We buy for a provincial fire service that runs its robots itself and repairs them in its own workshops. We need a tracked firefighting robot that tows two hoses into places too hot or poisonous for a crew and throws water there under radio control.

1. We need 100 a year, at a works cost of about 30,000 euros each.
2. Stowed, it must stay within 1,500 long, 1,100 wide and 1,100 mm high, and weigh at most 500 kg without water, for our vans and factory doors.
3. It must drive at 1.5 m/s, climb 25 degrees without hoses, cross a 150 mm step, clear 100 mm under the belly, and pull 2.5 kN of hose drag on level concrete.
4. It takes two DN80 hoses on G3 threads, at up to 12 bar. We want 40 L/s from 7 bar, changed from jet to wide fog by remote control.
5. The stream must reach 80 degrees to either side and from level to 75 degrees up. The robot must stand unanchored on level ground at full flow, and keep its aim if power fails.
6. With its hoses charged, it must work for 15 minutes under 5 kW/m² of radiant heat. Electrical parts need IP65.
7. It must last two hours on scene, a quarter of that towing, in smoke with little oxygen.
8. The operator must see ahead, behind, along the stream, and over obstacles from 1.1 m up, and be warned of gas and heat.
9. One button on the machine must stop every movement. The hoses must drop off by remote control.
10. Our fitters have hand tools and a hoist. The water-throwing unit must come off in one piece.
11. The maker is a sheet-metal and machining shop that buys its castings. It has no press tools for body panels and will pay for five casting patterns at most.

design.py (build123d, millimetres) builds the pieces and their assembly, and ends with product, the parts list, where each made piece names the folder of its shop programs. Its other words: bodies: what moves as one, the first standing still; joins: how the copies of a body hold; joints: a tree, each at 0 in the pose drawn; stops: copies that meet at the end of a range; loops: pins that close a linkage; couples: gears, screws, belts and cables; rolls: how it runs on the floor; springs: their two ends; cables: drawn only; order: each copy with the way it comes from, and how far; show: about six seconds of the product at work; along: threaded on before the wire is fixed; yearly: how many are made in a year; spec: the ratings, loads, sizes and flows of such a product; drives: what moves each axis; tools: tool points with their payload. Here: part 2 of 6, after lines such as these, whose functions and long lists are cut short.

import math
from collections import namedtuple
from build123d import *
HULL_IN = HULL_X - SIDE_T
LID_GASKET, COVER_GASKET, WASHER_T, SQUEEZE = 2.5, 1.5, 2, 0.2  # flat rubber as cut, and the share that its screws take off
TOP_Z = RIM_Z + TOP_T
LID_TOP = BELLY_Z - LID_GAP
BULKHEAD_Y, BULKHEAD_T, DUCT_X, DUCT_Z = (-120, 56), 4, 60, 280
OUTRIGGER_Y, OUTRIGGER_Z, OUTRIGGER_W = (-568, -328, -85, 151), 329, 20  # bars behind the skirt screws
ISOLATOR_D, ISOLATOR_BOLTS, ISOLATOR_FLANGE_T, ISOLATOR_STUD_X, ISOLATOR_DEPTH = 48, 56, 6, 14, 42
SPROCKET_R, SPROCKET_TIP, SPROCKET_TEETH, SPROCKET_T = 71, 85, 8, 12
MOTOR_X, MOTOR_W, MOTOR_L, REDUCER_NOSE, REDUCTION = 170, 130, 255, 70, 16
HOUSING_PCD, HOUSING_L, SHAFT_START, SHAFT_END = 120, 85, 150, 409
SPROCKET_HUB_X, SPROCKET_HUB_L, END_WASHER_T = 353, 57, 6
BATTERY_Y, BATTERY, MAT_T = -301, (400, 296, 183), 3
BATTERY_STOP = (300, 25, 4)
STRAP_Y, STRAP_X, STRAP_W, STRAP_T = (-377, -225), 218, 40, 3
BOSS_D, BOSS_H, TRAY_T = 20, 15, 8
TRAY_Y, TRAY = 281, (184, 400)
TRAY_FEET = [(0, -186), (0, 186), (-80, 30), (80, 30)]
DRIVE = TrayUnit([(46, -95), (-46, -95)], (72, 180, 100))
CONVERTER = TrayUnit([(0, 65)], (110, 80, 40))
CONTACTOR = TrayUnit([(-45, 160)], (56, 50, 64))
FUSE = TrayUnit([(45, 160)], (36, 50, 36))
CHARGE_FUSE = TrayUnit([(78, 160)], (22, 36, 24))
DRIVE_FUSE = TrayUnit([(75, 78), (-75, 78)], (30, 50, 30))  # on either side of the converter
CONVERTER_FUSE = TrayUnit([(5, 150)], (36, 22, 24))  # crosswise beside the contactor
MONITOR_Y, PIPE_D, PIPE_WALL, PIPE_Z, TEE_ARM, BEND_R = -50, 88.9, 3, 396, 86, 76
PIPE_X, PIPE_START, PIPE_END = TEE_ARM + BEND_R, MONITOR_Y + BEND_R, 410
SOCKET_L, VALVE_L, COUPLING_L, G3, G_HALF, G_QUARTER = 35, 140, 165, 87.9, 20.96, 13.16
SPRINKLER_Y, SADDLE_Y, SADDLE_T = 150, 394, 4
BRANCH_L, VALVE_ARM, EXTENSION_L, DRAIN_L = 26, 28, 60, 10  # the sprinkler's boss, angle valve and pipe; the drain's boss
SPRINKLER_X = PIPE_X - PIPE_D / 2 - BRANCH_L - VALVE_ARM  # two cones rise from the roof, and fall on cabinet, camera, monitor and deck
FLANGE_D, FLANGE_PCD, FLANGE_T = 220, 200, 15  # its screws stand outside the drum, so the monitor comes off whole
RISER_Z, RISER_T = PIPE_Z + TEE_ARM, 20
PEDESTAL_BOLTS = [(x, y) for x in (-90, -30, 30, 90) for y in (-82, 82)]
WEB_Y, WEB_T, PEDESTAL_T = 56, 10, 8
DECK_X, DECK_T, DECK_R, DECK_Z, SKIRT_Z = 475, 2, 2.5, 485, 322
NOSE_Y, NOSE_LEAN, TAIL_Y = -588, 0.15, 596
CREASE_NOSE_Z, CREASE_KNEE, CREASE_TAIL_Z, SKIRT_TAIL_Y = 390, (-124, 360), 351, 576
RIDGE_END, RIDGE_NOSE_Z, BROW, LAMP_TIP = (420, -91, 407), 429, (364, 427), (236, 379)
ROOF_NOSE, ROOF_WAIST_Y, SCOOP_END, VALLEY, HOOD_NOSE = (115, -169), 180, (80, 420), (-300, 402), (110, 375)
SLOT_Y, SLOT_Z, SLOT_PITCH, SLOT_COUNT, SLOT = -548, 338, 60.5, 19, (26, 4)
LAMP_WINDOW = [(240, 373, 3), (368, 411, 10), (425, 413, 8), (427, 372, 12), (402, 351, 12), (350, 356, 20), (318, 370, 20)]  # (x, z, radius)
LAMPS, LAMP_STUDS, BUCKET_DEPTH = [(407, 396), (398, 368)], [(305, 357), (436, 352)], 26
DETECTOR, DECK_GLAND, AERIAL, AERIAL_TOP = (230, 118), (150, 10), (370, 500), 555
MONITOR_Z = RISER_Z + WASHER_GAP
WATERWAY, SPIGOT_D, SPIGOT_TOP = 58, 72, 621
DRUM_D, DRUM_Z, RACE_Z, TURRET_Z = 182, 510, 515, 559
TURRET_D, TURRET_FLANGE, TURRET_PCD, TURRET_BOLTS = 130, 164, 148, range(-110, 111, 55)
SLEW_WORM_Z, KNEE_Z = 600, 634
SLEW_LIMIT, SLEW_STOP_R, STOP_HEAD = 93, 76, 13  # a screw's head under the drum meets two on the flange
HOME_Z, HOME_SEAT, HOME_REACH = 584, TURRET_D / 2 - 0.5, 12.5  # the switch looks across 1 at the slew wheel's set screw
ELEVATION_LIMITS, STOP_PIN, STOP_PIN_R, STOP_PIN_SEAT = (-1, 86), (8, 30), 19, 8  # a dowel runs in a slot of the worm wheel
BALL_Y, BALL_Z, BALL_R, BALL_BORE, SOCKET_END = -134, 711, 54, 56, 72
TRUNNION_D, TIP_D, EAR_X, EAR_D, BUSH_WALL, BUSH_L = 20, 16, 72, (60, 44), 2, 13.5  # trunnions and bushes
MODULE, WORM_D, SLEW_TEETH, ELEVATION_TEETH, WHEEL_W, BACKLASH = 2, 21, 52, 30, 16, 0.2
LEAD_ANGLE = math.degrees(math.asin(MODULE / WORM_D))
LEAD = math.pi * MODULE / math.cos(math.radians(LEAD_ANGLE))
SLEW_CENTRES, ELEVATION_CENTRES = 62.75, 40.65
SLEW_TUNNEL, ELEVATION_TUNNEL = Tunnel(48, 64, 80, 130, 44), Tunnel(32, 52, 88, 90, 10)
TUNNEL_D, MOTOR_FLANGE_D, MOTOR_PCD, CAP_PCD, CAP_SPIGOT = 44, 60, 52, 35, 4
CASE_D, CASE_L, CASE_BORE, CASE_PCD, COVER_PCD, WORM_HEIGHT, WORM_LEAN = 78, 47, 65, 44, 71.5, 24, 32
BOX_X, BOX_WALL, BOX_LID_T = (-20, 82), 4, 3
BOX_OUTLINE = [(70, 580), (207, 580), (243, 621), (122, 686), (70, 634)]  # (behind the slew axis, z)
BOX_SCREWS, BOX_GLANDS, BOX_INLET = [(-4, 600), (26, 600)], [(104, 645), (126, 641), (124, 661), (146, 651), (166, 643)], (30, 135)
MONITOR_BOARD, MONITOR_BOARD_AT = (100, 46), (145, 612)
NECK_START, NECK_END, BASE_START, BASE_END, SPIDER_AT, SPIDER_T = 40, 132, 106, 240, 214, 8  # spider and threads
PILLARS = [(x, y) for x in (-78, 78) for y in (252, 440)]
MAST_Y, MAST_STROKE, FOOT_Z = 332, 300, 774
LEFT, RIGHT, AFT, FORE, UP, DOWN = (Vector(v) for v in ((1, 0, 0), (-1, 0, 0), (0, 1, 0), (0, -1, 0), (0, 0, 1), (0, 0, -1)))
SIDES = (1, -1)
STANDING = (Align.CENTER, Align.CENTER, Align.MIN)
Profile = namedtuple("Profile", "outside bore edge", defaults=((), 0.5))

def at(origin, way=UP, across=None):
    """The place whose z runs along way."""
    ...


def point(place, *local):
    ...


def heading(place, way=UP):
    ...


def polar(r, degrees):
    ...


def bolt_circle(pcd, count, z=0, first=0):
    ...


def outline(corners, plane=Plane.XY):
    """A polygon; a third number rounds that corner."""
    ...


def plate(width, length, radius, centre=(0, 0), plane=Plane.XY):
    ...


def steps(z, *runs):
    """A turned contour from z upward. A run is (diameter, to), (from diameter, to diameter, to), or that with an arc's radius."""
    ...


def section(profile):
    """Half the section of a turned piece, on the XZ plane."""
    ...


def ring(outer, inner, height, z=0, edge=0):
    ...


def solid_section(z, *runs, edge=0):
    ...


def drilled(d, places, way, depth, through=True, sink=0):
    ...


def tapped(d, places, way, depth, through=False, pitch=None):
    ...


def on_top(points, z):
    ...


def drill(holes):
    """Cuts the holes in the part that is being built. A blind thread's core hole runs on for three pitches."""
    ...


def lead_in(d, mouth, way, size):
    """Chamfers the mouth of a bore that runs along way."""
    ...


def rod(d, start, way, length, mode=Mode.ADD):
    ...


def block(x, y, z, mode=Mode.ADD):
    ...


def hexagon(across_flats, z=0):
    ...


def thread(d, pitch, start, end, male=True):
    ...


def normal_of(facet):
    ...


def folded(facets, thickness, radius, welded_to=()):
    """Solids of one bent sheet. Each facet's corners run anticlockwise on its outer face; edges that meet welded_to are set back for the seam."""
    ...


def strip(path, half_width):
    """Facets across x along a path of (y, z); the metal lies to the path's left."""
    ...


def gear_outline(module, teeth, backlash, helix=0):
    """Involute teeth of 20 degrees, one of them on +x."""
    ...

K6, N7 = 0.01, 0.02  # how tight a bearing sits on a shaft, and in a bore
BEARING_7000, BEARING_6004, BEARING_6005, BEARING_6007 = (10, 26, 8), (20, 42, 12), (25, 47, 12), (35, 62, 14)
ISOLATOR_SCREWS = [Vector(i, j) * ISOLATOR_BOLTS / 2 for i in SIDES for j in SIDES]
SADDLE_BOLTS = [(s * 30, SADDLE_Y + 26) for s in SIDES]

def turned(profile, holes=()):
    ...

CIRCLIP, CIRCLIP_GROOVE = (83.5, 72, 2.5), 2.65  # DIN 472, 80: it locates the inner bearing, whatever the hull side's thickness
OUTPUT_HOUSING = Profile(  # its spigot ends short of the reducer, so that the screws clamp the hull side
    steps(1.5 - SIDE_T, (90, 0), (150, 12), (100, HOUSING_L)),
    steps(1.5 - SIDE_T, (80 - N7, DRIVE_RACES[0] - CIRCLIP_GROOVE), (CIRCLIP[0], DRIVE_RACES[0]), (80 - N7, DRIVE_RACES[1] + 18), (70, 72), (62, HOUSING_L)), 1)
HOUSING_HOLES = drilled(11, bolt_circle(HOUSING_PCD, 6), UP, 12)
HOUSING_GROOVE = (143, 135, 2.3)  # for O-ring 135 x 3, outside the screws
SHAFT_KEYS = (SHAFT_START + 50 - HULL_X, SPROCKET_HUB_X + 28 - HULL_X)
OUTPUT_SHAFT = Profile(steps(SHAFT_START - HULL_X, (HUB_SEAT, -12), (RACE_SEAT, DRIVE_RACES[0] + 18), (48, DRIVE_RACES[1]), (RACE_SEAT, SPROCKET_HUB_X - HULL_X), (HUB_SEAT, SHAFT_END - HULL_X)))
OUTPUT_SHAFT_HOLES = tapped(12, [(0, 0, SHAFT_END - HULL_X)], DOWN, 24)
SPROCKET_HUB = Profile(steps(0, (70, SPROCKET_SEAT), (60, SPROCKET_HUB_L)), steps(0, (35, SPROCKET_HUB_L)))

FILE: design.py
DRIVE_KEY, DRIVE_SEAT, DRIVE_KEYSEAT, DRIVE_KEYWAY = (10, 8, 45), 35, 5, 20.8  # DIN 6885 A


def keyseat(key, shaft_d, depth, z):
    """A key's pocket, on the +x side of a shaft along z."""
    with BuildSketch(Plane((shaft_d / 2 - depth, 0, z), UP, LEFT)) as sketch:
        SlotOverall(key[2], key[0])
    extrude(sketch.sketch, depth + 1, mode=Mode.SUBTRACT)


def key_place(shaft_d, depth, z):
    return Plane((shaft_d / 2 - depth, 0, z), UP, LEFT).location


def make_output_housing():
    with BuildPart() as housing:
        revolve(section(OUTPUT_HOUSING), Axis.Z)
        revolve(ring(*HOUSING_GROOVE), Axis.Z, mode=Mode.SUBTRACT)
        drill(HOUSING_HOLES)
    return housing.part


def make_circlip():
    outer, inner, thickness = CIRCLIP
    with BuildPart() as clip:
        revolve(ring(outer, inner, thickness), Axis.Z)
        block((0, outer), (-8, 8), (0, thickness), Mode.SUBTRACT)
    return clip.part


def make_output_shaft():
    with BuildPart() as shaft:
        revolve(section(OUTPUT_SHAFT), Axis.Z)
        for z in SHAFT_KEYS:
            keyseat(DRIVE_KEY, DRIVE_SEAT, DRIVE_KEYSEAT, z)
        drill(OUTPUT_SHAFT_HOLES)
    return shaft.part


def make_sprocket_hub():
    with BuildPart() as hub:
        revolve(section(SPROCKET_HUB), Axis.Z)
        block((0, DRIVE_KEYWAY), (-DRIVE_KEY[0] / 2, DRIVE_KEY[0] / 2), (0, SPROCKET_HUB_L), Mode.SUBTRACT)
    return hub.part


def make_sprocket():
    with BuildPart() as sprocket:
        with BuildSketch():
            Circle(SPROCKET_R)
            with PolarLocations(0, SPROCKET_TEETH):
                add(outline([(SPROCKET_R - 4, -13), (SPROCKET_TIP, -6, 4), (SPROCKET_TIP, 6, 4), (SPROCKET_R - 4, 13)]))
            Circle(30.15, mode=Mode.SUBTRACT)
        extrude(amount=SPROCKET_T)
    return sprocket.part


def make_end_washer():
    with BuildPart() as washer:
        Cylinder(26, END_WASHER_T, align=STANDING)
        Hole(6.75)
    return washer.part


MOTOR_Z = MOTOR_X - HULL_IN  # the reducer is drawn from its flange, with the motor toward -x
MOTOR_BOLTS = bolt_circle(145, 4, first=45)
REDUCER_HOLES = tapped(10, bolt_circle(HOUSING_PCD, 6), DOWN, 20) + tapped(8, [(-REDUCER_NOSE, p.X, MOTOR_Z + p.Y) for p in MOTOR_BOLTS], LEFT, 16)


def make_reducer_case():
    half = MOTOR_W / 2
    with BuildPart() as case:
        extrude(plate(REDUCER_NOSE + half, MOTOR_W, 6, ((half - REDUCER_NOSE) / 2, 0), Plane.XY.offset(MOTOR_Z - half)), MOTOR_W)
        revolve(solid_section(MOTOR_Z + half, (140, 0), (79.94, 7)), Axis.Z)
        revolve(solid_section(-125, (55.1, -112), (90, -62), (55.1, -4), (70, 8)), Axis.Z, mode=Mode.SUBTRACT)
        rod(110, (-REDUCER_NOSE, 0, MOTOR_Z), LEFT, 5, Mode.SUBTRACT)
        rod(42.1, (-REDUCER_NOSE, 0, MOTOR_Z), LEFT, 12.1, Mode.SUBTRACT)
        rod(36.1, (-REDUCER_NOSE, 0, MOTOR_Z), LEFT, 30, Mode.SUBTRACT)
        drill(REDUCER_HOLES)
    return case.part


def make_reducer_output():
    with BuildPart() as output:
        revolve(section(Profile(steps(-124, (55, -111.8), (72, -62.2), (55, -5)), steps(-124, (35, -5)), 0)), Axis.Z)
        block((0, DRIVE_KEYWAY), (-DRIVE_KEY[0] / 2, DRIVE_KEY[0] / 2), (-124, -5), Mode.SUBTRACT)
    return output.part


def make_reducer_input():
    """From the motor's face toward the output shaft."""
    with BuildPart() as pinion:
        revolve(section(Profile(steps(5.1, (42, 12), (36, 33.8)), steps(5.1, (22, 30), (0, 33.8)), 0)), Axis.Z)
        block((0, 13.8), (-3, 3), (5.1, 30), Mode.SUBTRACT)
    return pinion.part


def make_motor_case():
    with BuildPart() as case:
        extrude(plate(MOTOR_W, MOTOR_W, 8), -12)
        extrude(outline([polar(68.5, 22.5 + 45 * k) for k in range(8)], Plane.XY.offset(-12)), 72 - MOTOR_L)
        revolve(solid_section(-MOTOR_L, (90, 25 - MOTOR_L), (116, 60 - MOTOR_L)), Axis.Z)  # encoder and brake
        rod(110, (0, 0, 0), UP, 5)
        block((-20, 20), (60, 88), (-150, -100))
        revolve(solid_section(-170, (25.1, -150), (70, -30), (25.1, 5)), Axis.Z, mode=Mode.SUBTRACT)
        drill(drilled(9, MOTOR_BOLTS, DOWN, 12))
        for p in MOTOR_BOLTS:
            rod(18, p + DOWN * 12, DOWN, MOTOR_L, Mode.SUBTRACT)
    return case.part


def make_motor_rotor():
    with BuildPart() as rotor:
        revolve(solid_section(-169, (25, -149.8), (69, -30.2), (25, 5.1), (22, 29)), Axis.Z)
        block((0, 13.5), (-3, 3), (7, 27))
    return rotor.part


BATTERY_TOP = LID_TOP + MAT_T + BATTERY[2]


def make_battery():
    with BuildPart() as pack:
        Box(*BATTERY, align=STANDING)
        fillet(pack.edges().filter_by(Axis.Y), 5)
        for s in SIDES:
            block((s * DUCT_X - 30, s * DUCT_X + 30), (BATTERY[1] / 2 - 24, BATTERY[1] / 2), (BATTERY[2] - 60, BATTERY[2]), Mode.SUBTRACT)  # terminal wells
    return pack.part


def make_battery_mat():
    with BuildPart() as mat:
        extrude(plate(BATTERY[0] - 10, BATTERY[1] - 20, 10), MAT_T)
    return mat.part


def make_battery_stop():
    with BuildPart() as stop:
        Box(*BATTERY_STOP, align=STANDING)
    return stop.part


def make_battery_strap():
    """Drawn across y."""
    foot, top, half = LID_TOP + BOSS_H + STRAP_T, BATTERY_TOP + STRAP_T, BATTERY[0] / 2 + STRAP_T + 0.5
    path = [(STRAP_X + 10, foot), (half, foot), (half, top), (-half, top), (-half, foot), (-STRAP_X - 10, foot)]
    with BuildPart() as strap:
        add(folded(strip(path, STRAP_W / 2), STRAP_T, 3))
        drill(drilled(6.6, [(0, s * STRAP_X, foot) for s in SIDES], DOWN, STRAP_T))
    return strap.part


def unit_feet(unit):
    return [(x, y + s * (unit.size[1] / 2 + 7)) for x, y in unit.places for s in SIDES]


UNIT_FEET = [p for unit in (DRIVE, CONVERTER, CONTACTOR, FUSE, CHARGE_FUSE, DRIVE_FUSE, CONVERTER_FUSE) for p in unit_feet(unit)]
TRAY_HOLES = tapped(5, on_top(UNIT_FEET, TRAY_T), DOWN, TRAY_T, True)


def make_tray():
    with BuildPart() as tray:
        extrude(plate(*TRAY, 10), TRAY_T)
        drill(TRAY_HOLES + drilled(6.6, on_top(TRAY_FEET, TRAY_T), DOWN, TRAY_T))
    return tray.part


def make_tray_unit(unit, fins=0):
    """A cased electric unit with a foot at each end and its terminals on top."""
    width, length, height = unit.size
    with BuildPart() as case:
        extrude(plate(width, length + 28, 3), 3)
        extrude(plate(width, length, 3), height - 10)
        block((4 - width / 2, width / 2 - 4), (4 - length / 2, length / 2 - 4), (height - 10, height))
        for k in range(fins):
            for s in SIDES:
                block((s * width / 2 - 8, s * width / 2 + 8), (-length / 2, length / 2), (12 + 12 * k, 18 + 12 * k), Mode.SUBTRACT)
        drill(drilled(5.5, [(0, s * (length / 2 + 7), 3) for s in SIDES], DOWN, 3))
    return case.part


def make_isolator():
    """Its flange lies outside the hull, its two M10 terminal studs inside."""
    with BuildPart() as switch:
        extrude(plate(ISOLATOR_BOLTS + 14, ISOLATOR_BOLTS + 14, 6), ISOLATOR_FLANGE_T)
        revolve(solid_section(-24, (ISOLATOR_D, 0), (60, 30), (30, 36)), Axis.Z)
        extrude(plate(60, 12, 5, plane=Plane.XY.offset(36)), 16)
        for s in SIDES:
            rod(10, (s * ISOLATOR_STUD_X, 0, 0), DOWN, ISOLATOR_DEPTH)
        drill(drilled(5.5, ISOLATOR_SCREWS, UP, ISOLATOR_FLANGE_T))
    return switch.part


# ---------------------------------------------------------------- pipework

PIPE_BORE = PIPE_D - 2 * PIPE_WALL
PIPE_HOLES = [h for way in (LEFT, FORE) for h in drilled(10, [UP * (SPRINKLER_Y - PIPE_START) - way * PIPE_D / 2], way, PIPE_WALL + 2)]  # inboard for the sprinkler, below for the drain
INLET_SOCKET = Profile(steps(-10, (100, SOCKET_L)), steps(-10, (PIPE_D + 0.3, 0), (PIPE_BORE, 6), (G3 + 0.4, 12), (G3, SOCKET_L)), 1)
INLET_THREAD = thread(G3, 2.309, SOCKET_L, 12, male=False)  # G3
SPRINKLER_BOSS = Profile(steps(0, (30, BRANCH_L)), steps(0, (14, BRANCH_L)))
SPRINKLER_HOLES = tapped(G_HALF, [(0, 0, BRANCH_L)], DOWN, 15, pitch=1.814)  # G1/2
DRAIN_D, DRAIN_HOLES = 22, tapped(G_QUARTER, [(0, 0, DRAIN_L)], DOWN, DRAIN_L, True, 1.337)  # G1/4
FLANGE_BOLTS = bolt_circle(FLANGE_PCD, 8, first=22.5)
RISER_FLANGE_HOLES = tapped(10, on_top(FLANGE_BOLTS, RISER_T), DOWN, RISER_T, True)
WEB_H = RISER_Z - RISER_T - TOP_Z - PEDESTAL_T


def make_tee():
    with BuildPart() as tee:
        for d, mode in ((PIPE_D, Mode.ADD), (PIPE_BORE, Mode.SUBTRACT)):
            rod(d, (-TEE_ARM, 0, 0), LEFT, 2 * TEE_ARM, mode)
            rod(d - 0.1, (0, 0, 0), UP, TEE_ARM, mode)
    return tee.part


def make_pipe_bend():
    with BuildPart() as bend:
        with BuildSketch(Plane.XZ):
            with Locations((BEND_R, 0)):
                Circle(PIPE_D / 2)
                Circle(PIPE_BORE / 2, mode=Mode.SUBTRACT)
        revolve(axis=Axis.Z, revolution_arc=90)
    return bend.part


def make_feed_pipe():
    with BuildPart() as pipe:
        revolve(ring(PIPE_D, PIPE_BORE, PIPE_END - PIPE_START), Axis.Z)
        drill(PIPE_HOLES)
    return pipe.part


def make_inlet_socket():
    return turned(INLET_SOCKET)


def make_sprinkler_boss():
    return turned(SPRINKLER_BOSS, SPRINKLER_HOLES)


def make_drain_boss():
    with BuildPart() as boss:
        Cylinder(DRAIN_D / 2, DRAIN_L, align=STANDING)
        drill(DRAIN_HOLES)
    return boss.part


def make_drain_valve():
    with BuildPart() as valve:
        extrude(hexagon(19), 8)
        rod(G_QUARTER, (0, 0, 0), DOWN, 8)
    return valve.part


def make_check_valve():
    """It also reduces the pressure; its bonnet and spring case point outboard."""
    body = steps(-20, (G3, 0), (102, 25), (102, 114, 40), (114, VALVE_L - 40), (114, 102, VALVE_L - 25), (102, VALVE_L))
    with BuildPart() as valve:
        revolve(section(Profile(body, (), 0)), Axis.Z)
        for d, reach in ((80, 78), (44, 120)):
            rod(d, (0, 0, VALVE_L / 2), LEFT, reach)
        revolve(solid_section(-20, (74, 4), (88, VALVE_L - 28), (74, VALVE_L - 22), (G3, VALVE_L)), Axis.Z, mode=Mode.SUBTRACT)
    return valve.part


def make_hose_coupling():
    with BuildPart() as coupling:
        revolve(section(Profile(steps(-20, (G3, 0), (94, 40), (112, 95), (96, 120), (126, COUPLING_L - 18)), steps(-20, (74, COUPLING_L - 18)), 0)), Axis.Z)
        for s in SIDES:
            block((s * 52 - 6, s * 52 + 6), (-16, 16), (COUPLING_L - 18, COUPLING_L))
        block((-16, 16), (50, 76), (48, 88))  # release solenoid, underneath
    return coupling.part


def make_sprinkler_valve():
    with BuildPart() as valve:
        revolve(solid_section(-12, (G_HALF, 0), (32, 46), (30, 80)), Axis.Z)
        rod(28, (0, 0, VALVE_ARM), LEFT, VALVE_ARM)
        rod(12, (0, 0, -12), UP, 20, Mode.SUBTRACT)
        rod(G_HALF, (VALVE_ARM, 0, VALVE_ARM), RIGHT, 14, Mode.SUBTRACT)
    return valve.part


def make_sprinkler_pipe():
    return turned(Profile(steps(-12, (G_HALF, 0), (27, EXTENSION_L)), steps(-12, (12, EXTENSION_L - 14), (G_HALF, EXTENSION_L)), 0))


def make_sprinkler():
    with BuildPart() as nozzle:
        revolve(solid_section(-12, (G_HALF, 10), (20, 12, 26)), Axis.Z)
        extrude(hexagon(24), 10)
        revolve(solid_section(-12, (10, 18), (3, 26)), Axis.Z, mode=Mode.SUBTRACT)
    return nozzle.part


def flange(thickness, bore, holes):
    with BuildPart() as part:
        Cylinder(FLANGE_D / 2, thickness, align=STANDING)
        Hole(bore / 2)
        drill(holes)
    return part.part


def make_riser_flange():
    return flange(RISER_T, PIPE_D + 0.1, RISER_FLANGE_HOLES)


def make_flange_gasket():
    return flange(WASHER_T, PIPE_BORE, drilled(11, on_top(FLANGE_BOLTS, WASHER_T), DOWN, WASHER_T))


def make_pedestal_foot():
    with BuildPart() as foot:
        extrude(plate(220, 200, 10), PEDESTAL_T)
        drill(drilled(10, on_top(PEDESTAL_BOLTS, PEDESTAL_T), DOWN, PEDESTAL_T))
    return foot.part


def make_pedestal_web():
    with BuildPart() as web:
        extrude(outline([(-72, 0), (72, 0), (54, WEB_H), (-54, WEB_H)]), WEB_T)
    return web.part


def make_pipe_saddle():
    """A web under both pipes, with a foot folded aft in the middle."""
    t, half, top = SADDLE_T, PIPE_X + 34, PIPE_Z - TOP_Z - 22
    with BuildPart() as saddle:
        add(folded(strip([(0, top), (0, 0), (40, 0)], 50), t, 4))
        block((-half, half), (0, t), (11, top))
        for s in SIDES:
            rod(PIPE_D + 0.1, (s * PIPE_X, 0, PIPE_Z - TOP_Z), AFT, t, Mode.SUBTRACT)
        drill(drilled(9, [(x, y - SADDLE_Y, t) for x, y in SADDLE_BOLTS], DOWN, t))
    return saddle.part


# ---------------------------------------------------------------- deck


def on_nose(x, z):
    return Vector(x, NOSE_Y - NOSE_LEAN * (z - SKIRT_Z), z)


def on_plane(corners, x=None, y=None, z=None):
    """The point of the plane through these corners that has the two given coordinates."""
    n, known = normal_of(list(corners)), Vector(x or 0, y or 0, z or 0)
    free = LEFT if x is None else UP
    return known + free * ((corners[0] - known).dot(n) / free.dot(n))


def other_side(facet):
    return [Vector(-p.X, p.Y, p.Z) for p in facet[::-1]]


def deck_facets():
    foot_nose, foot_tail = on_nose(DECK_X, SKIRT_Z), Vector(DECK_X, SKIRT_TAIL_Y, SKIRT_Z)
    crease_nose, knee, crease_tail = on_nose(DECK_X, CREASE_NOSE_Z), Vector(DECK_X, *CREASE_KNEE), Vector(DECK_X, TAIL_Y, CREASE_TAIL_Z)
    ridge, brow, tip, roof_nose = Vector(RIDGE_END), on_nose(*BROW), on_nose(*LAMP_TIP), Vector(*ROOF_NOSE, DECK_Z)
    hood_nose = on_nose(*HOOD_NOSE)
    ridge_nose = on_plane((crease_nose, knee, ridge), y=on_nose(0, RIDGE_NOSE_Z).Y, z=RIDGE_NOSE_Z)
    waist, roof_tail, scoop = (on_plane((knee, crease_tail, ridge), y=y, z=z) for y, z in ((ROOF_WAIST_Y, DECK_Z), (TAIL_Y, DECK_Z), SCOOP_END))
    valley = on_plane((roof_nose, scoop, waist), y=VALLEY[0], z=VALLEY[1])
    top = normal_of([brow, ridge_nose, ridge])
    ledge = valley + (scoop - valley) * ((ridge - valley).dot(top) / (scoop - valley).dot(top))
    across = lambda half: half + other_side(half)
    return {
        "skirt": [foot_nose, foot_tail, crease_tail, knee, crease_nose],
        "shoulder": [knee, crease_tail, roof_tail, waist, scoop, ridge],
        "fender side": [crease_nose, knee, ridge, ridge_nose],
        "fender top": [ridge_nose, ridge, ledge, brow],
        "ledge": [ridge, scoop, ledge],
        "wall": [valley, ledge, scoop, waist, roof_nose],
        "cheek": [tip, brow, valley],
        "gusset": [brow, ledge, valley],
        "wing": [hood_nose, tip, valley],
        "hood": across([hood_nose, valley]),
        "slope": across([valley, roof_nose]),
        "roof": across([roof_nose, waist, roof_tail]),
        "tail": across([roof_tail, crease_tail]),
        "fascia": across([foot_nose, crease_nose, ridge_nose, brow, tip, hood_nose]),
    }


FACETS = deck_facets()
ALL_FACETS = list(FACETS.values()) + [other_side(FACETS[name]) for name in list(FACETS)[:9]]
CLIPS = [
    ("fender side", 460, -573), ("shoulder", 458, -100), ("fender top", 376, -548), ("fender top", 400, -120), ("ledge", 396, 10), ("wall", 244, -190), ("hood", 190, -320),
    ("wing", 198, -570), ("cheek", 254, -556), ("roof", 270, 194),
]
NOSE = Plane(on_nose(0, SKIRT_Z), LEFT, normal_of(FACETS["fascia"]))


def on_facet(name, x, y, side=1):
    spot, n = on_plane(FACETS[name], x=x, y=y), normal_of(FACETS[name])
    n = Vector(side * n.X, n.Y, n.Z)
    return Plane((side * spot.X, spot.Y, spot.Z), AFT - n * n.Y, n).location


def panel(*names, sides=(1,)):
    """Adds these facets of the deck as one bent sheet, with the holes for its cable clips."""
    add(folded([FACETS[name] for name in names], DECK_T, DECK_R, ALL_FACETS))
    clips = [on_facet(*clip, side) for clip in CLIPS if clip[0] in names for side in sides]
    if clips:
        drill([hole for p in clips for hole in drilled(6.6, [p.position], -heading(p), DECK_T)])


def turned_over(name):
    """The place at which a flat panel of the left side serves on the right."""
    p, n = FACETS[name][0], normal_of(FACETS[name])
    x, flip = (FACETS[name][1] - p).normalized(), lambda v: Vector(-v.X, v.Y, v.Z)
    return Plane(flip(p - n * DECK_T), flip(x), -flip(n)).location * Plane(p, x, n).location.inverse()


def mirrored(part):
    with BuildPart() as other:
        add(mirror(part, Plane.YZ, mode=Mode.PRIVATE))
    return other.part


def make_skirt():
    with BuildPart() as skirt:
        panel("skirt")
        with BuildSketch(Plane.YZ.offset(DECK_X)):
            with Locations([(SLOT_Y + k * SLOT_PITCH, SLOT_Z) for k in range(SLOT_COUNT)]):
                SlotOverall(*SLOT)
            with Locations([(y, OUTRIGGER_Z) for y in OUTRIGGER_Y]):
                Circle(3.3)
        extrude(amount=-DECK_T, mode=Mode.SUBTRACT)
    return skirt.part


AERIAL_AT = on_facet("shoulder", *AERIAL)


def make_right_shoulder():
    with BuildPart() as shoulder:
        panel("shoulder")
    return mirrored(shoulder.part)


def make_left_shoulder():
    with BuildPart() as shoulder:
        panel("shoulder")
        drill(drilled(12.5, [AERIAL_AT.position], -heading(AERIAL_AT), DECK_T))
    return shoulder.part


def make_left_fender():
    with BuildPart() as fender:
        panel("fender side", "fender top")
    return fender.part


def make_right_fender():
    return mirrored(make_left_fender())


def make_left_scoop():
    with BuildPart() as scoop:
        panel("wall", "ledge")
    return scoop.part


def make_right_scoop():
    return mirrored(make_left_scoop())


def make_left_cheek():
    with BuildPart() as cheek:
        panel("cheek", "gusset")
    return cheek.part


def make_right_cheek():
    return mirrored(make_left_cheek())


def make_hood_wing():
    with BuildPart() as wing:
        panel("wing")
    return wing.part


MAST_HOLE = 124


def make_roof():
    with BuildPart() as roof:
        panel("roof", "slope", "hood", sides=SIDES)
        for d, places in ((FLANGE_D + 2, [(0, MONITOR_Y)]), (30, [(s * SPRINKLER_X, SPRINKLER_Y) for s in SIDES]), (MAST_HOLE, [(0, MAST_Y)]), (9, PILLARS), (20.5, [DETECTOR]), (16.5, [DECK_GLAND])):
            drill(drilled(d, on_top(places, DECK_Z), DOWN, DECK_T))
    return roof.part


def make_tail():
    with BuildPart() as tail:
        panel("tail")
        with BuildSketch(Plane.XZ.offset(-TAIL_Y)):
            with Locations([(s * PIPE_X, PIPE_Z - 50) for s in SIDES]):
                SlotCenterToCenter(100, 100, rotation=90)
        extrude(amount=DECK_T, mode=Mode.SUBTRACT)
    return tail.part


def on_fascia(points, side=1):
    """(x, z) as coordinates of the leaning fascia."""
    return [(side * p[0], (p[1] - SKIRT_Z) * math.hypot(1, NOSE_LEAN), *p[2:]) for p in points]


def make_fascia():
    with BuildPart() as fascia:
        panel("fascia")
        for s in SIDES:
            extrude(outline(on_fascia(LAMP_WINDOW, s), NOSE), -DECK_T, mode=Mode.SUBTRACT)
            drill(drilled(4, [NOSE.from_local_coords(p) for p in on_fascia(LAMP_STUDS, s)], -NOSE.z_dir, DECK_T))
    return fascia.part


BUCKET_OUTLINE = [(244, 378, 3), (367, 415, 10), (430, 417, 8), (448, 372, 10), (448, 341, 6), (296, 345, 8), (244, 367, 3)]
BUCKET_FLOOR = 8


def bucket_holes(side):
    studs = on_top(on_fascia(LAMP_STUDS, side), -BUCKET_DEPTH)
    return tapped(10, on_top(on_fascia(LAMPS, side), -BUCKET_DEPTH), UP, BUCKET_FLOOR, True) + drilled(13, studs, UP, BUCKET_DEPTH - 4, False) + drilled(4.5, studs, UP, BUCKET_DEPTH)


def lamp_bucket(side):
    with BuildPart() as bucket:
        extrude(outline(on_fascia(BUCKET_OUTLINE, side)), -BUCKET_DEPTH)
        extrude(outline(on_fascia(LAMP_WINDOW, side)), BUCKET_FLOOR - BUCKET_DEPTH, mode=Mode.SUBTRACT)
        drill(bucket_holes(side))
    return bucket.part


def make_left_bucket():
    return lamp_bucket(1)


def make_right_bucket():
    return lamp_bucket(-1)


def make_cable_clip():
    with BuildPart() as clip:
        revolve(ring(12, 6, 9), Axis.Z)
        rod(11, (-5, 0, 14), LEFT, 10)
        rod(7, (-5, 0, 14), LEFT, 10, Mode.SUBTRACT)
        rod(6, (0, 0, 0), UP, 9, Mode.SUBTRACT)
    return clip.part


def make_aerial():
    """A whip on a ball mount, set upright."""
    n = heading(AERIAL_AT)
    with BuildPart() as aerial:
        rod(12, (0, 0, 0), -n, 12)
        rod(17, (0, 0, 0), n, 3)
        rod(7, (0, 0, 0), n, 8)
        with Locations(n * 8):
            Sphere(6)
        rod(4, n * 8, UP, AERIAL_TOP - AERIAL_AT.position.Z - 8 * n.Z)
    return aerial.part


DETECTOR_POST_H = 126
DETECTOR_POST = Profile(steps(-14, (20, -3.15), (17.6, 0), (45, DETECTOR_POST_H)), steps(-14, (10, DETECTOR_POST_H)))
DETECTOR_THREAD, DETECTOR_HOLES = thread(20, 1.5, -14, -3.15), tapped(20, [(0, 0, DETECTOR_POST_H)], DOWN, 15, pitch=1.5)


def make_detector_post():
    return turned(DETECTOR_POST, DETECTOR_HOLES)


# ---------------------------------------------------------------- monitor

SLEW = Pos(0, MONITOR_Y, 0)
BALL = Vector(0, BALL_Y, BALL_Z)
TO_KNEE = (Vector(0, MONITOR_Y, KNEE_Z) - BALL).normalized()
ELBOW_L = (Vector(0, MONITOR_Y, KNEE_Z) - BALL).length - SOCKET_END
LOCK_NUT_TOP, SLEW_KEY, SLEW_KEYSEAT, SLEW_KEY_Z = TURRET_Z + 14, (8, 7, 22), 4, 591
SPIGOT_FOOT = MONITOR_Z + 6  # set back in its slip-on flange, for the inner weld
SPIGOT_PLAY = 0.12  # in the slew wheel, whose set screw takes it up
SPIGOT = Profile(
    steps(SPIGOT_FOOT, (84, MONITOR_Z + FLANGE_T), (92, RACE_Z), (80, TURRET_Z - 4), (72, TURRET_Z - 0.5), (75, LOCK_NUT_TOP), (SPIGOT_D - SPIGOT_PLAY, 612), (SPIGOT_D - 4.6, 616), (SPIGOT_D - SPIGOT_PLAY, SPIGOT_TOP)),
    steps(SPIGOT_FOOT, (76, WATERWAY, RACE_Z), (WATERWAY, SPIGOT_TOP)), 1)
SPIGOT_THREAD = thread(75, 2, LOCK_NUT_TOP, TURRET_Z - 0.5)  # for lock nut KM15
DRUM = Profile(steps(DRUM_Z - 9, (120, DRUM_Z), (DRUM_D, TURRET_Z + 5), (DRUM_D, DRUM_D - 8, TURRET_Z + 9)), steps(DRUM_Z - 9, (93, RACE_Z - 3), (114, RACE_Z), (125 - N7, TURRET_Z), (TURRET_FLANGE + 0.1, TURRET_Z + 9)), 1)
TURRET_BOLT_POINTS = [polar(TURRET_PCD / 2, a) for a in TURRET_BOLTS]
DRUM_HOLES = tapped(8, on_top(TURRET_BOLT_POINTS, TURRET_Z), DOWN, 20) + tapped(8, [(0, -SLEW_STOP_R, DRUM_Z)], UP, 14)
STOP_ANGLE = SLEW_LIMIT + 2 * math.degrees(math.asin(STOP_HEAD / 2 / SLEW_STOP_R))
FLANGE_STOPS = tapped(8, on_top([polar(SLEW_STOP_R, s * STOP_ANGLE - 90) for s in SIDES], FLANGE_T), DOWN, FLANGE_T, True)
MONITOR_FLANGE_HOLES = drilled(11, on_top(FLANGE_BOLTS, FLANGE_T), DOWN, FLANGE_T) + FLANGE_STOPS


def make_monitor_flange():
    return flange(FLANGE_T, 84.3, MONITOR_FLANGE_HOLES)


def make_spigot():
    with BuildPart() as spigot:
        revolve(section(SPIGOT), Axis.Z)
        keyseat(SLEW_KEY, SPIGOT_D, SLEW_KEYSEAT, SLEW_KEY_Z)
    return spigot.part


def make_drum():
    return turned(DRUM, DRUM_HOLES)


WormWheel = namedtuple("WormWheel", "teeth bore hub_d hub_l")
HEX_FLATS, HEX_PLAY = 17, 0.05  # on both ends of the elevation shaft
SLEW_WHEEL, ELEVATION_WHEEL = WormWheel(SLEW_TEETH, SPIGOT_D, 92, SLEW_WORM_Z - WHEEL_W / 2 - LOCK_NUT_TOP), WormWheel(ELEVATION_TEETH, HEX_FLATS, 32, 11)
SLEW_KEYWAY, SLEW_KEY_TOP, FLAG_L = 39.3, SPIGOT_D / 2 - SLEW_KEYSEAT + SLEW_KEY[1], 12
SLEW_WHEEL_HOLES = tapped(8, [(SLEW_WHEEL.hub_d / 2, 0, HOME_Z - SLEW_WORM_Z)], RIGHT, SLEW_WHEEL.hub_d / 2 - SLEW_KEYWAY, True)  # over the key


def wheel_blank(wheel):
    """The teeth lie about z = 0, the hub below."""
    tip, low = round(wheel.teeth * LEAD / math.pi + 2 * MODULE, 2), -WHEEL_W / 2 - wheel.hub_l
    return Profile(steps(low, (wheel.hub_d, -WHEEL_W / 2), (tip, WHEEL_W / 2)), steps(low, (wheel.bore, WHEEL_W / 2)), 0.3)


def worm_wheel(wheel):
    teeth = gear_outline(MODULE, wheel.teeth, BACKLASH, LEAD_ANGLE)
    twist = math.degrees(WHEEL_W / 2 * math.tan(math.radians(LEAD_ANGLE)) / (wheel.teeth * LEAD / 2 / math.pi))
    with BuildPart() as part:
        loft([Pos(0, 0, s * WHEEL_W / 2) * Rot(0, 0, s * twist) * teeth for s in (-1, 1)], ruled=True)
        rod(wheel.hub_d, (0, 0, -WHEEL_W / 2), DOWN, wheel.hub_l)
        revolve(section(wheel_blank(wheel)._replace(outside=steps(-WHEEL_W / 2 - wheel.hub_l, (wheel.hub_d, -WHEEL_W / 2), (200, WHEEL_W / 2)))), Axis.Z, mode=Mode.INTERSECT)
    return part.part


def make_slew_wheel():
    with BuildPart() as wheel:
        add(worm_wheel(SLEW_WHEEL))
        block((0, SLEW_KEYWAY), (-SLEW_KEY[0] / 2, SLEW_KEY[0] / 2), (-WHEEL_W - SLEW_WHEEL.hub_l, WHEEL_W), Mode.SUBTRACT)
        drill(SLEW_WHEEL_HOLES)
    return wheel.part


STOP_SLOT, STOP_PLAY = (STOP_PIN[0] + 0.2, 7), math.degrees(0.1 / STOP_PIN_R)  # width and depth


def stop_slot():
    """The dowel's path in the elevation wheel, from the lower limit to the upper."""
    level, (low, high) = -UP.get_angle(-TO_KNEE), ELEVATION_LIMITS
    with BuildSketch() as slot:
        with BuildLine() as path:
            CenterArc((0, 0), STOP_PIN_R, level - high + STOP_PLAY, high - low - 2 * STOP_PLAY)
        SlotArc(path.edge(), STOP_SLOT[0])
    return slot.sketch.face()


def make_elevation_wheel():
    with BuildPart() as wheel:
        add(worm_wheel(ELEVATION_WHEEL))
        extrude(hexagon(HEX_FLATS + HEX_PLAY), WHEEL_W + ELEVATION_WHEEL.hub_l, both=True, mode=Mode.SUBTRACT)
        extrude(Pos(0, 0, WHEEL_W / 2) * stop_slot(), STOP_SLOT[1], DOWN, mode=Mode.SUBTRACT)
    return wheel.part


def mill_hexagon(across_flats, start, end):
    """Cuts six flats on the shaft that is being built."""
    extrude(plate(40, 40, 1, plane=Plane.XY.offset(start)) - hexagon(across_flats, start), end - start, mode=Mode.SUBTRACT)


WORM_HALF, WORM_TIP, WORM_ROOT, WORM_HEX, WORM_HEX_L = 14, WORM_D + 2 * MODULE, WORM_D - 2.5 * MODULE, 8, 7
TUNNEL_BORE, TUNNEL_LEAD_IN = BEARING_7000[1] - 0.01, 0.8  # a light press; the motor's spigot and the cap are the bearings' shoulders
WORM_GAP = LEAD / 2 - 2.5 * MODULE * math.tan(math.radians(20))  # at the root


def worm_blank(tunnel):
    """About the mesh; the motor is toward -z."""
    race = tunnel.span - BEARING_7000[2]
    return Profile(steps(-tunnel.span - WORM_HEX_L - 1, (9.9, -tunnel.span), (10 + K6, -race), (14, -WORM_HALF), (WORM_TIP, WORM_HALF), (14, race), (10 + K6, tunnel.span), (9.9, tunnel.knob)), (), 0.4)


def knob_pin(tunnel):
    return drilled(3, [(0, 5, tunnel.knob - 9)], FORE, 10)

def worm(tunnel):
    """One right-hand start; a gap lies on +x at z = 0."""
    flare = (WORM_TIP + 1 - WORM_ROOT) / 2 * math.tan(math.radians(20))
    gap = outline([(r, s * (WORM_GAP / 2 + w)) for r, w, s in ((WORM_ROOT / 2, 0, -1), (WORM_TIP / 2 + 0.5, flare, -1), (WORM_TIP / 2 + 0.5, flare, 1), (WORM_ROOT / 2, 0, 1))], Plane.XZ)
    turn = Solid.sweep(gap, Wire([Edge.make_helix(LEAD, LEAD, WORM_ROOT / 2)]), is_frenet=True)
    blank = worm_blank(tunnel)
    start = blank.outside[0][1]
    with BuildPart() as part:
        revolve(section(blank), Axis.Z)
        for k in range(-3, 3):
            add(Pos(0, 0, k * LEAD) * turn, mode=Mode.SUBTRACT)
        mill_hexagon(WORM_HEX, start, start + WORM_HEX_L)
        drill(knob_pin(tunnel))
    return part.part


def make_slew_worm():
    return worm(SLEW_TUNNEL)


def make_elevation_worm():
    return worm(ELEVATION_TUNNEL)


def tunnel_body(place, tunnel, stock):
    """The worm's tunnel and the boss for its motor."""
    rod(TUNNEL_D, point(place, 0, 0, -tunnel.motor), heading(place), tunnel.motor + tunnel.span + CAP_SPIGOT + stock)
    rod(MOTOR_FLANGE_D, point(place, 0, 0, -tunnel.motor - stock), heading(place), tunnel.boss + stock)


def tunnel_holes(place, tunnel):
    motor = [point(place, *p) for p in bolt_circle(MOTOR_PCD, 4, -tunnel.motor, 45)]
    cap = [point(place, *p) for p in bolt_circle(CAP_PCD, 3, tunnel.span + CAP_SPIGOT, 0)]
    return tapped(4, motor, heading(place), 7.5) + tapped(4, cap, -heading(place), 8)


def tunnel_bore(place, tunnel):
    rod(TUNNEL_BORE, point(place, 0, 0, -tunnel.motor), heading(place), tunnel.motor + tunnel.span + CAP_SPIGOT, Mode.SUBTRACT)
    for z, way in ((-tunnel.motor, UP), (tunnel.span + CAP_SPIGOT, DOWN)):
        lead_in(TUNNEL_BORE, point(place, 0, 0, z), heading(place, way), TUNNEL_LEAD_IN)


SLEW_WORM_AT = at((-SLEW_CENTRES, 0, SLEW_WORM_Z), AFT, LEFT)
CEILING_Z, SEAL_TOP = SLEW_WORM_Z + WHEEL_W / 2 + 1.5, SPIGOT_TOP + 0.5  # inside the turret
TURRET_ROOM, TURRET_BORE, TURRET_FOOT, ELBOW_D, ELBOW_BORE = 112, SPIGOT_D + 0.25, 9, 74, WATERWAY - 1
BOX_FRONT, BOX_PAD = BOX_OUTLINE[0][0], (-13, 35)
TURRET_HOLES = tunnel_holes(SLEW_WORM_AT, SLEW_TUNNEL) + tapped(6, [(x, BOX_FRONT, z) for x, z in BOX_SCREWS], FORE, 8)
TURRET_BOLT_HOLES = drilled(9, on_top(TURRET_BOLT_POINTS, TURRET_Z), UP, TURRET_FOOT)
HOME_SWITCH_HOLE = tapped(8, [(HOME_SEAT, 0, HOME_Z)], RIGHT, 10, True, 1)
HOME_SEAT_D, SEAL_LEAD_IN = 16, 1.5
WELD_BEVEL, WELD_SPIGOT = 3, (64, 3)  # centres the socket in the elbow and backs the seam; a jig through the trunnion bores holds it level
ELBOW_MOUTH, ELBOW_REGISTER = UP * KNEE_Z - TO_KNEE * ELBOW_L, (WELD_SPIGOT[0] + 0.5, WELD_SPIGOT[1] + 0.2)


def turret_core(stock):
    """The room for the slew wheel, the spigot's bore, and the waterway up to the knee."""
    with BuildPart() as core:
        revolve(solid_section(TURRET_Z - stock, (TURRET_ROOM, CEILING_Z), (TURRET_BORE - 2 * stock, SEAL_TOP - stock), (WATERWAY, KNEE_Z), (WATERWAY, 0, KNEE_Z + WATERWAY / 2, WATERWAY / 2)), Axis.Z)
    return core.part


def turret_skin(stock):
    with BuildPart() as skin:
        revolve(solid_section(TURRET_Z - stock, (TURRET_FLANGE + 2 * stock, TURRET_Z + TURRET_FOOT), (TURRET_D, CEILING_Z + 2), (TURRET_D, 86, SEAL_TOP + 2, 60), (86, 73, KNEE_Z - 4)), Axis.Z)
        with Locations((0, 0, KNEE_Z)):
            Sphere(37.5)
        rod(ELBOW_D, (0, 0, KNEE_Z), -TO_KNEE, ELBOW_L - WELD_BEVEL)
        add(Solid.make_cone(ELBOW_D / 2 - WELD_BEVEL, ELBOW_D / 2, WELD_BEVEL, Plane(ELBOW_MOUTH, LEFT, TO_KNEE)))
        tunnel_body(SLEW_WORM_AT, SLEW_TUNNEL, stock)  # without blends
        block(BOX_PAD, (40, BOX_FRONT + stock), (589, 611))
    return skin.part


def make_turret():
    with BuildPart() as turret:
        add(turret_skin(0))
        add(turret_core(0), mode=Mode.SUBTRACT)
        rod(ELBOW_BORE, (0, 0, KNEE_Z), -TO_KNEE, ELBOW_L + 1, Mode.SUBTRACT)
        rod(ELBOW_REGISTER[0], ELBOW_MOUTH, TO_KNEE, ELBOW_REGISTER[1], Mode.SUBTRACT)
        lead_in(TURRET_BORE, UP * CEILING_Z, UP, SEAL_LEAD_IN)
        rod(HOME_SEAT_D, HOME_SWITCH_HOLE[0].at, LEFT, 2, Mode.SUBTRACT)
        tunnel_bore(SLEW_WORM_AT, SLEW_TUNNEL)
        drill(TURRET_HOLES + TURRET_BOLT_HOLES + HOME_SWITCH_HOLE)
    return turret.part


SOCKET_RIM, SEAL_GROOVE, SOCKET_BORE = 8, (11.5, 16.5, 114), 2 * BALL_R + 0.6  # seal
SEAL_BACKING, SOCKET_ROOM = (10, 106.6), 104.6  # from this depth the bore closes in on the ball, to back the seal
CASE_PILOT = 3  # the left bush stands proud and centres the gear case, which the dowel clocks
BUSH_SEATS = (BUSH_L - CASE_PILOT, BUSH_L)  # both end short of the seal's groove
STOP_PIN_HOLE = drilled(STOP_PIN[0] - 0.02, [(EAR_X, 0, -STOP_PIN_R)], RIGHT, STOP_PIN_SEAT, False)
BUSH_D, TRUNNION_CAP_T = TRUNNION_D + 2 * BUSH_WALL, 3
TRUNNION_CAP_BOLTS = bolt_circle(CAP_PCD, 3)
SOCKET_HOLES = tapped(6, [(EAR_X, p.X, p.Y) for p in bolt_circle(CASE_PCD, 4, first=45)], RIGHT, 9) + tapped(4, [(-EAR_X, p.X, p.Y) for p in TRUNNION_CAP_BOLTS], LEFT, 8)


def socket_room(stock):
    return solid_section(
        -40, (SOCKET_BORE - 2 * stock, SEAL_BACKING[0] - stock), (max(SEAL_BACKING[1] - 2 * stock, SOCKET_ROOM), SEAL_GROOVE[1]), (SOCKET_ROOM, 42), (SOCKET_ROOM, WATERWAY, 66),
        (WATERWAY, SOCKET_END + WELD_SPIGOT[1] + 1))


def socket_skin(stock):
    """About the ball's centre; z runs to the turret's knee."""
    with BuildPart() as skin:
        revolve(solid_section(SOCKET_RIM, (127, 115, 46, 90), (115, ELBOW_D, SOCKET_END - WELD_BEVEL, 70), (ELBOW_D, ELBOW_D - 2 * WELD_BEVEL, SOCKET_END), (WELD_SPIGOT[0], SOCKET_END + WELD_SPIGOT[1])), Axis.Z)
        for way, d in zip((LEFT, RIGHT), EAR_D):  # the ears meet the shell without blends
            rod(d, (0, 0, 0), way, EAR_X + stock)
    return skin.part


def make_ball_socket():
    with BuildPart() as socket:
        add(socket_skin(0))
        revolve(socket_room(0), Axis.Z, mode=Mode.SUBTRACT)
        rod(SEAL_GROOVE[2], (0, 0, SEAL_GROOVE[0]), UP, SEAL_GROOVE[1] - SEAL_GROOVE[0], Mode.SUBTRACT)
        rod(TRUNNION_D + 0.5, (-EAR_X, 0, 0), LEFT, 2 * EAR_X, Mode.SUBTRACT)
        for way, depth in zip((LEFT, RIGHT), BUSH_SEATS):
            rod(BUSH_D, way * EAR_X, -way, depth, Mode.SUBTRACT)
        drill(SOCKET_HOLES + STOP_PIN_HOLE)
        rod(STOP_PIN[0] - 0.2, STOP_PIN_HOLE[0].at, RIGHT, STOP_PIN_SEAT + 1, Mode.SUBTRACT)  # the drill runs on past the reamer
    return socket.part


def ball_d(z):
    return 2 * math.sqrt(BALL_R**2 - z**2)


SEAL_HEEL, SEAL_LIP = 110.4, ((103.4, 13.3), (102.6, 14.7))  # the narrow land that rides on the ball, in silicone grease


def make_ball_seal():
    """It lies between the trunnions and the ball's mouth from stop to stop, is squeezed by an eighth and fills four fifths of its groove."""
    low, high, ((d0, z0), (d1, z1)) = SEAL_GROOVE[0] + 0.1, SEAL_GROOVE[1] - 0.1, SEAL_LIP
    return turned(Profile(steps(low, (SEAL_GROOVE[2], high)), steps(low, (SEAL_HEEL, d0, z0), (d0, d1, z1), (d1, SEAL_HEEL, high)), 0))


BALL_BACK, BALL_MOUTH, BALL_SEAT, NECK_SEAT = -47.5, 50, 33, 22
BALL_PROFILE = Profile(
    steps(BALL_BACK, (ball_d(BALL_BACK), 2 * BALL_R, 0, BALL_R), (2 * BALL_R, ball_d(NECK_START), NECK_START, BALL_R)),
    steps(BALL_BACK, (BALL_MOUTH, -10), (BALL_MOUTH, BALL_BORE, 14), (BALL_BORE, NECK_SEAT), (64.4, 26), (64, NECK_START)), 0.3)
BALL_THREAD = thread(64, 1.5, NECK_START, 26, male=False)
BALL_HOLES = drilled(TRUNNION_D, [(-BALL_R, 0, 0)], LEFT, BALL_R - BALL_SEAT, False) + drilled(HEX_FLATS, [(BALL_R, 0, 0)], RIGHT, BALL_R - BALL_SEAT + 1, False)


def make_ball():
    with BuildPart() as ball:
        revolve(section(BALL_PROFILE), Axis.Z)
        drill(BALL_HOLES)
        extrude(Plane.YZ.offset(BALL_SEAT) * hexagon(HEX_FLATS + HEX_PLAY), BALL_R - BALL_SEAT, mode=Mode.SUBTRACT)
    return ball.part


TRUNNION_BUSH, COVER_BUSH = (Profile(steps(0, (d + 2 * BUSH_WALL + 0.05, BUSH_L)), steps(0, (d, BUSH_L)), 0.4) for d in (TRUNNION_D, TIP_D))
BUSH_PLAY, SHAFT_TIP = 0.1, 128  # pressing a bush in takes half of the play
TRUNNION_PIN = Profile(steps(BALL_SEAT, (TRUNNION_D - BUSH_PLAY, EAR_X - 0.2)))
TRUNNION_PIN_HOLES = tapped(8, [(0, 0, EAR_X - 0.2)], DOWN, 10)  # for a puller
BALL_HEX = (BALL_SEAT + 0.1, BALL_R + 0.2)
WHEEL_HEX = (EAR_X + WORM_HEIGHT - WHEEL_W / 2, EAR_X + WORM_HEIGHT + WHEEL_W / 2 + ELEVATION_WHEEL.hub_l)
ELEVATION_SHAFT = Profile(steps(BALL_HEX[0], (TRUNNION_D - BUSH_PLAY, WHEEL_HEX[1]), (TIP_D - BUSH_PLAY, SHAFT_TIP)))
MAGNET_L, MAGNET_POCKET = 5, drilled(10, [(0, 0, SHAFT_TIP)], DOWN, 4.5, False)  # the magnet stands 1 from the encoder


def make_trunnion_bush():
    return turned(TRUNNION_BUSH)


def make_cover_bush():
    return turned(COVER_BUSH)


def make_trunnion_pin():
    return turned(TRUNNION_PIN, TRUNNION_PIN_HOLES)


def make_trunnion_cap():
    with BuildPart() as cap:
        Cylinder(EAR_D[1] / 2, TRUNNION_CAP_T, align=STANDING)
        drill(drilled(4.5, TRUNNION_CAP_BOLTS, UP, TRUNNION_CAP_T))
    return cap.part


def make_elevation_shaft():
    with BuildPart() as shaft:
        revolve(section(ELEVATION_SHAFT), Axis.Z)
        for span in (BALL_HEX, WHEEL_HEX):
            mill_hexagon(HEX_FLATS, *span)
        drill(MAGNET_POCKET)
    return shaft.part


ELEVATION_WORM_AT = at((ELEVATION_CENTRES, 0, WORM_HEIGHT), AFT, RIGHT)
CASE_FLOOR, CASE_SHAFT_HOLE, CASE_COUNTERBORE = 15, BUSH_D + 0.08, 6.5
CASE_HOLES = tunnel_holes(ELEVATION_WORM_AT, ELEVATION_TUNNEL) + tapped(3, bolt_circle(COVER_PCD, 4, CASE_L, 45), DOWN, 8)
CASE_TURN = WORM_LEAN + 45 + math.degrees(math.atan2(TO_KNEE.Z, TO_KNEE.Y))
CASE_BOLTS = bolt_circle(CASE_PCD, 4, CASE_FLOOR, CASE_TURN)
CASE_BOLT_HOLES = drilled(6.6, CASE_BOLTS, DOWN, CASE_FLOOR) + drilled(11, CASE_BOLTS, DOWN, CASE_COUNTERBORE, False)
CASE_PIN_HOLE = drilled(STOP_PIN[0] + 0.02, [polar(STOP_PIN_R, CASE_TURN + 135)], UP, CASE_FLOOR)


def case_skin(stock):
    with BuildPart() as skin:
        tunnel_body(ELEVATION_WORM_AT, ELEVATION_TUNNEL, stock)
        rod(CASE_D, (0, 0, -stock), UP, CASE_L + 2 * stock)
        fillet(skin.edges(Select.NEW), 0.8)
    return skin.part


def make_gear_case():
    with BuildPart() as case:
        add(case_skin(0))
        revolve(solid_section(0, (CASE_SHAFT_HOLE, CASE_FLOOR), (CASE_BORE, CASE_L)), Axis.Z, mode=Mode.SUBTRACT)
        tunnel_bore(ELEVATION_WORM_AT, ELEVATION_TUNNEL)
        drill(CASE_HOLES + CASE_BOLT_HOLES + CASE_PIN_HOLE)
    return case.part


COVER_BUSH_Z, ENCODER_Z, COVER_L, END_FLOAT = -3.8, 10.5, 21, 0.1
CASE_COVER = Profile(steps(COVER_BUSH_Z, (CASE_BORE - 0.1, 0), (CASE_D, 3), (65, 56, COVER_L)), steps(COVER_BUSH_Z, (TIP_D + 2 * BUSH_WALL, ENCODER_Z), (38.2, COVER_L)))
COVER_HOLES = drilled(3.4, bolt_circle(COVER_PCD, 4, 0, 45), UP, 3) + tapped(3, bolt_circle(29, 2, ENCODER_Z, 90), DOWN, 8)
WORM_CAP = Profile(steps(END_FLOAT - CAP_SPIGOT, (25.95, 0), (TUNNEL_D, 4)), steps(END_FLOAT - CAP_SPIGOT, (18, 1), (10.5, 4)))
WORM_CAP_HOLES = drilled(4.5, bolt_circle(CAP_PCD, 3, 4), DOWN, 4)


def make_case_cover():
    return turned(CASE_COVER, COVER_HOLES)


def make_worm_cap():
    return turned(WORM_CAP, WORM_CAP_HOLES)


def make_encoder():
    with BuildPart() as encoder:
        revolve(solid_section(0, (38, 13), edge=0.8), Axis.Z)
        drill(drilled(3.4, bolt_circle(29, 2, 13, 90), DOWN, 13) + drilled(6.5, bolt_circle(29, 2, 13, 90), DOWN, 7))
    return encoder.part


def make_gearmotor_case(tunnel):
    """From its flange; the spigot holds the worm's bearing."""
    nose, length = tunnel.motor - tunnel.span, tunnel.motor_l
    with BuildPart() as case:
        revolve(solid_section(-length, (28, 44, 8 - length, 9), (44, -5), (MOTOR_FLANGE_D, 0), (25.95, nose)), Axis.Z)
        revolve(solid_section(-30, (10.1, -22), (16, -10), (10.1, 0), (20, nose)), Axis.Z, mode=Mode.SUBTRACT)
        drill(drilled(4.5, bolt_circle(MOTOR_PCD, 4, 0, 45), DOWN, 5))
    return case.part


def make_gearmotor_shaft(tunnel):
    end = tunnel.motor - tunnel.span - 1.2
    with BuildPart() as shaft:
        revolve(solid_section(-29, (10, -21.9), (15.5, -10.1), (10, 0.2), (14, end)), Axis.Z)
        extrude(hexagon(WORM_HEX + HEX_PLAY, end), -WORM_HEX_L, mode=Mode.SUBTRACT)
    return shaft.part


def make_knob():
    """DIN 6336 star grip 63, from the end of its shaft."""
    with BuildPart() as knob:
        revolve(solid_section(-18, (20, -4), (20, 36, 4), (50, 63, 8), (63, 14), (63, 48, 19)), Axis.Z)
        with PolarLocations(36, 7):
            Cylinder(9, 60, mode=Mode.SUBTRACT)
        rod(10, (0, 0, 0), DOWN, 18, Mode.SUBTRACT)
        rod(3, (0, -12, -9), AFT, 24, Mode.SUBTRACT)
    return knob.part


BOX_DEPTH = BOX_X[1] - BOX_X[0]


def inset(corners, distance):
    corners = [Vector(c) for c in corners]
    ways = [(b - a).normalized() for a, b in zip(corners, corners[1:] + corners[:1])]
    return [c + (v - u) * distance / u.cross(v).Z for c, u, v in zip(corners, ways[-1:] + ways, ways)]


def board_holes(size, centre=(0, 0)):
    return [(centre[0] + i * (size[0] / 2 - 4), centre[1] + j * (size[1] / 2 - 4)) for i in SIDES for j in SIDES]


BOX_CORNERS = inset(BOX_OUTLINE, 6.5)
BOARD_BOSS = BOX_WALL + 7
JUNCTION_BOX_HOLES = (
    tapped(4, on_top(BOX_CORNERS, BOX_DEPTH), DOWN, 9)
    + tapped(3, on_top(board_holes(MONITOR_BOARD, MONITOR_BOARD_AT), BOARD_BOSS), DOWN, 6)
    + tapped(12, on_top(BOX_GLANDS, 0), UP, BOX_WALL, True, 1.5)
    + tapped(16, [(BOX_INLET[1], BOX_OUTLINE[0][1], BOX_INLET[0] - BOX_X[0])], AFT, BOX_WALL, True, 1.5)
    + drilled(6.6, [(BOX_FRONT, z, x - BOX_X[0]) for x, z in BOX_SCREWS], LEFT, BOX_WALL)
)


def box_outline():
    return outline([(*c, 6) for c in BOX_OUTLINE])


def box_casting(stock):
    with BuildPart() as box:
        extrude(box_outline(), BOX_DEPTH + stock)
        with BuildSketch(Plane.XY.offset(BOX_WALL)) as room:
            add(outline(inset(BOX_OUTLINE, BOX_WALL)))
            with Locations(BOX_CORNERS):
                Circle(6, mode=Mode.SUBTRACT)
            add(room.faces().sort_by(SortBy.AREA)[-1], mode=Mode.REPLACE)
            fillet(room.vertices(), 2)
        extrude(amount=BOX_DEPTH, mode=Mode.SUBTRACT)
        fillet(box.edges().filter_by_position(Axis.Z, BOX_WALL, BOX_WALL), 1)
        for p in board_holes(MONITOR_BOARD, MONITOR_BOARD_AT):
            rod(7, (*p, BOX_WALL), UP, BOARD_BOSS - BOX_WALL)
    return box.part


def make_junction_box():
    with BuildPart() as box:
        add(box_casting(0))
        drill(JUNCTION_BOX_HOLES)
    return box.part


def box_cover(thickness, opening=False):
    with BuildPart() as cover:
        extrude(box_outline(), thickness)
        if opening:
            extrude(outline([(p.X, p.Y, 6) for p in inset(BOX_OUTLINE, 11)]), thickness, mode=Mode.SUBTRACT)
        drill(drilled(4.5, on_top(BOX_CORNERS, thickness), DOWN, thickness))
    return cover.part
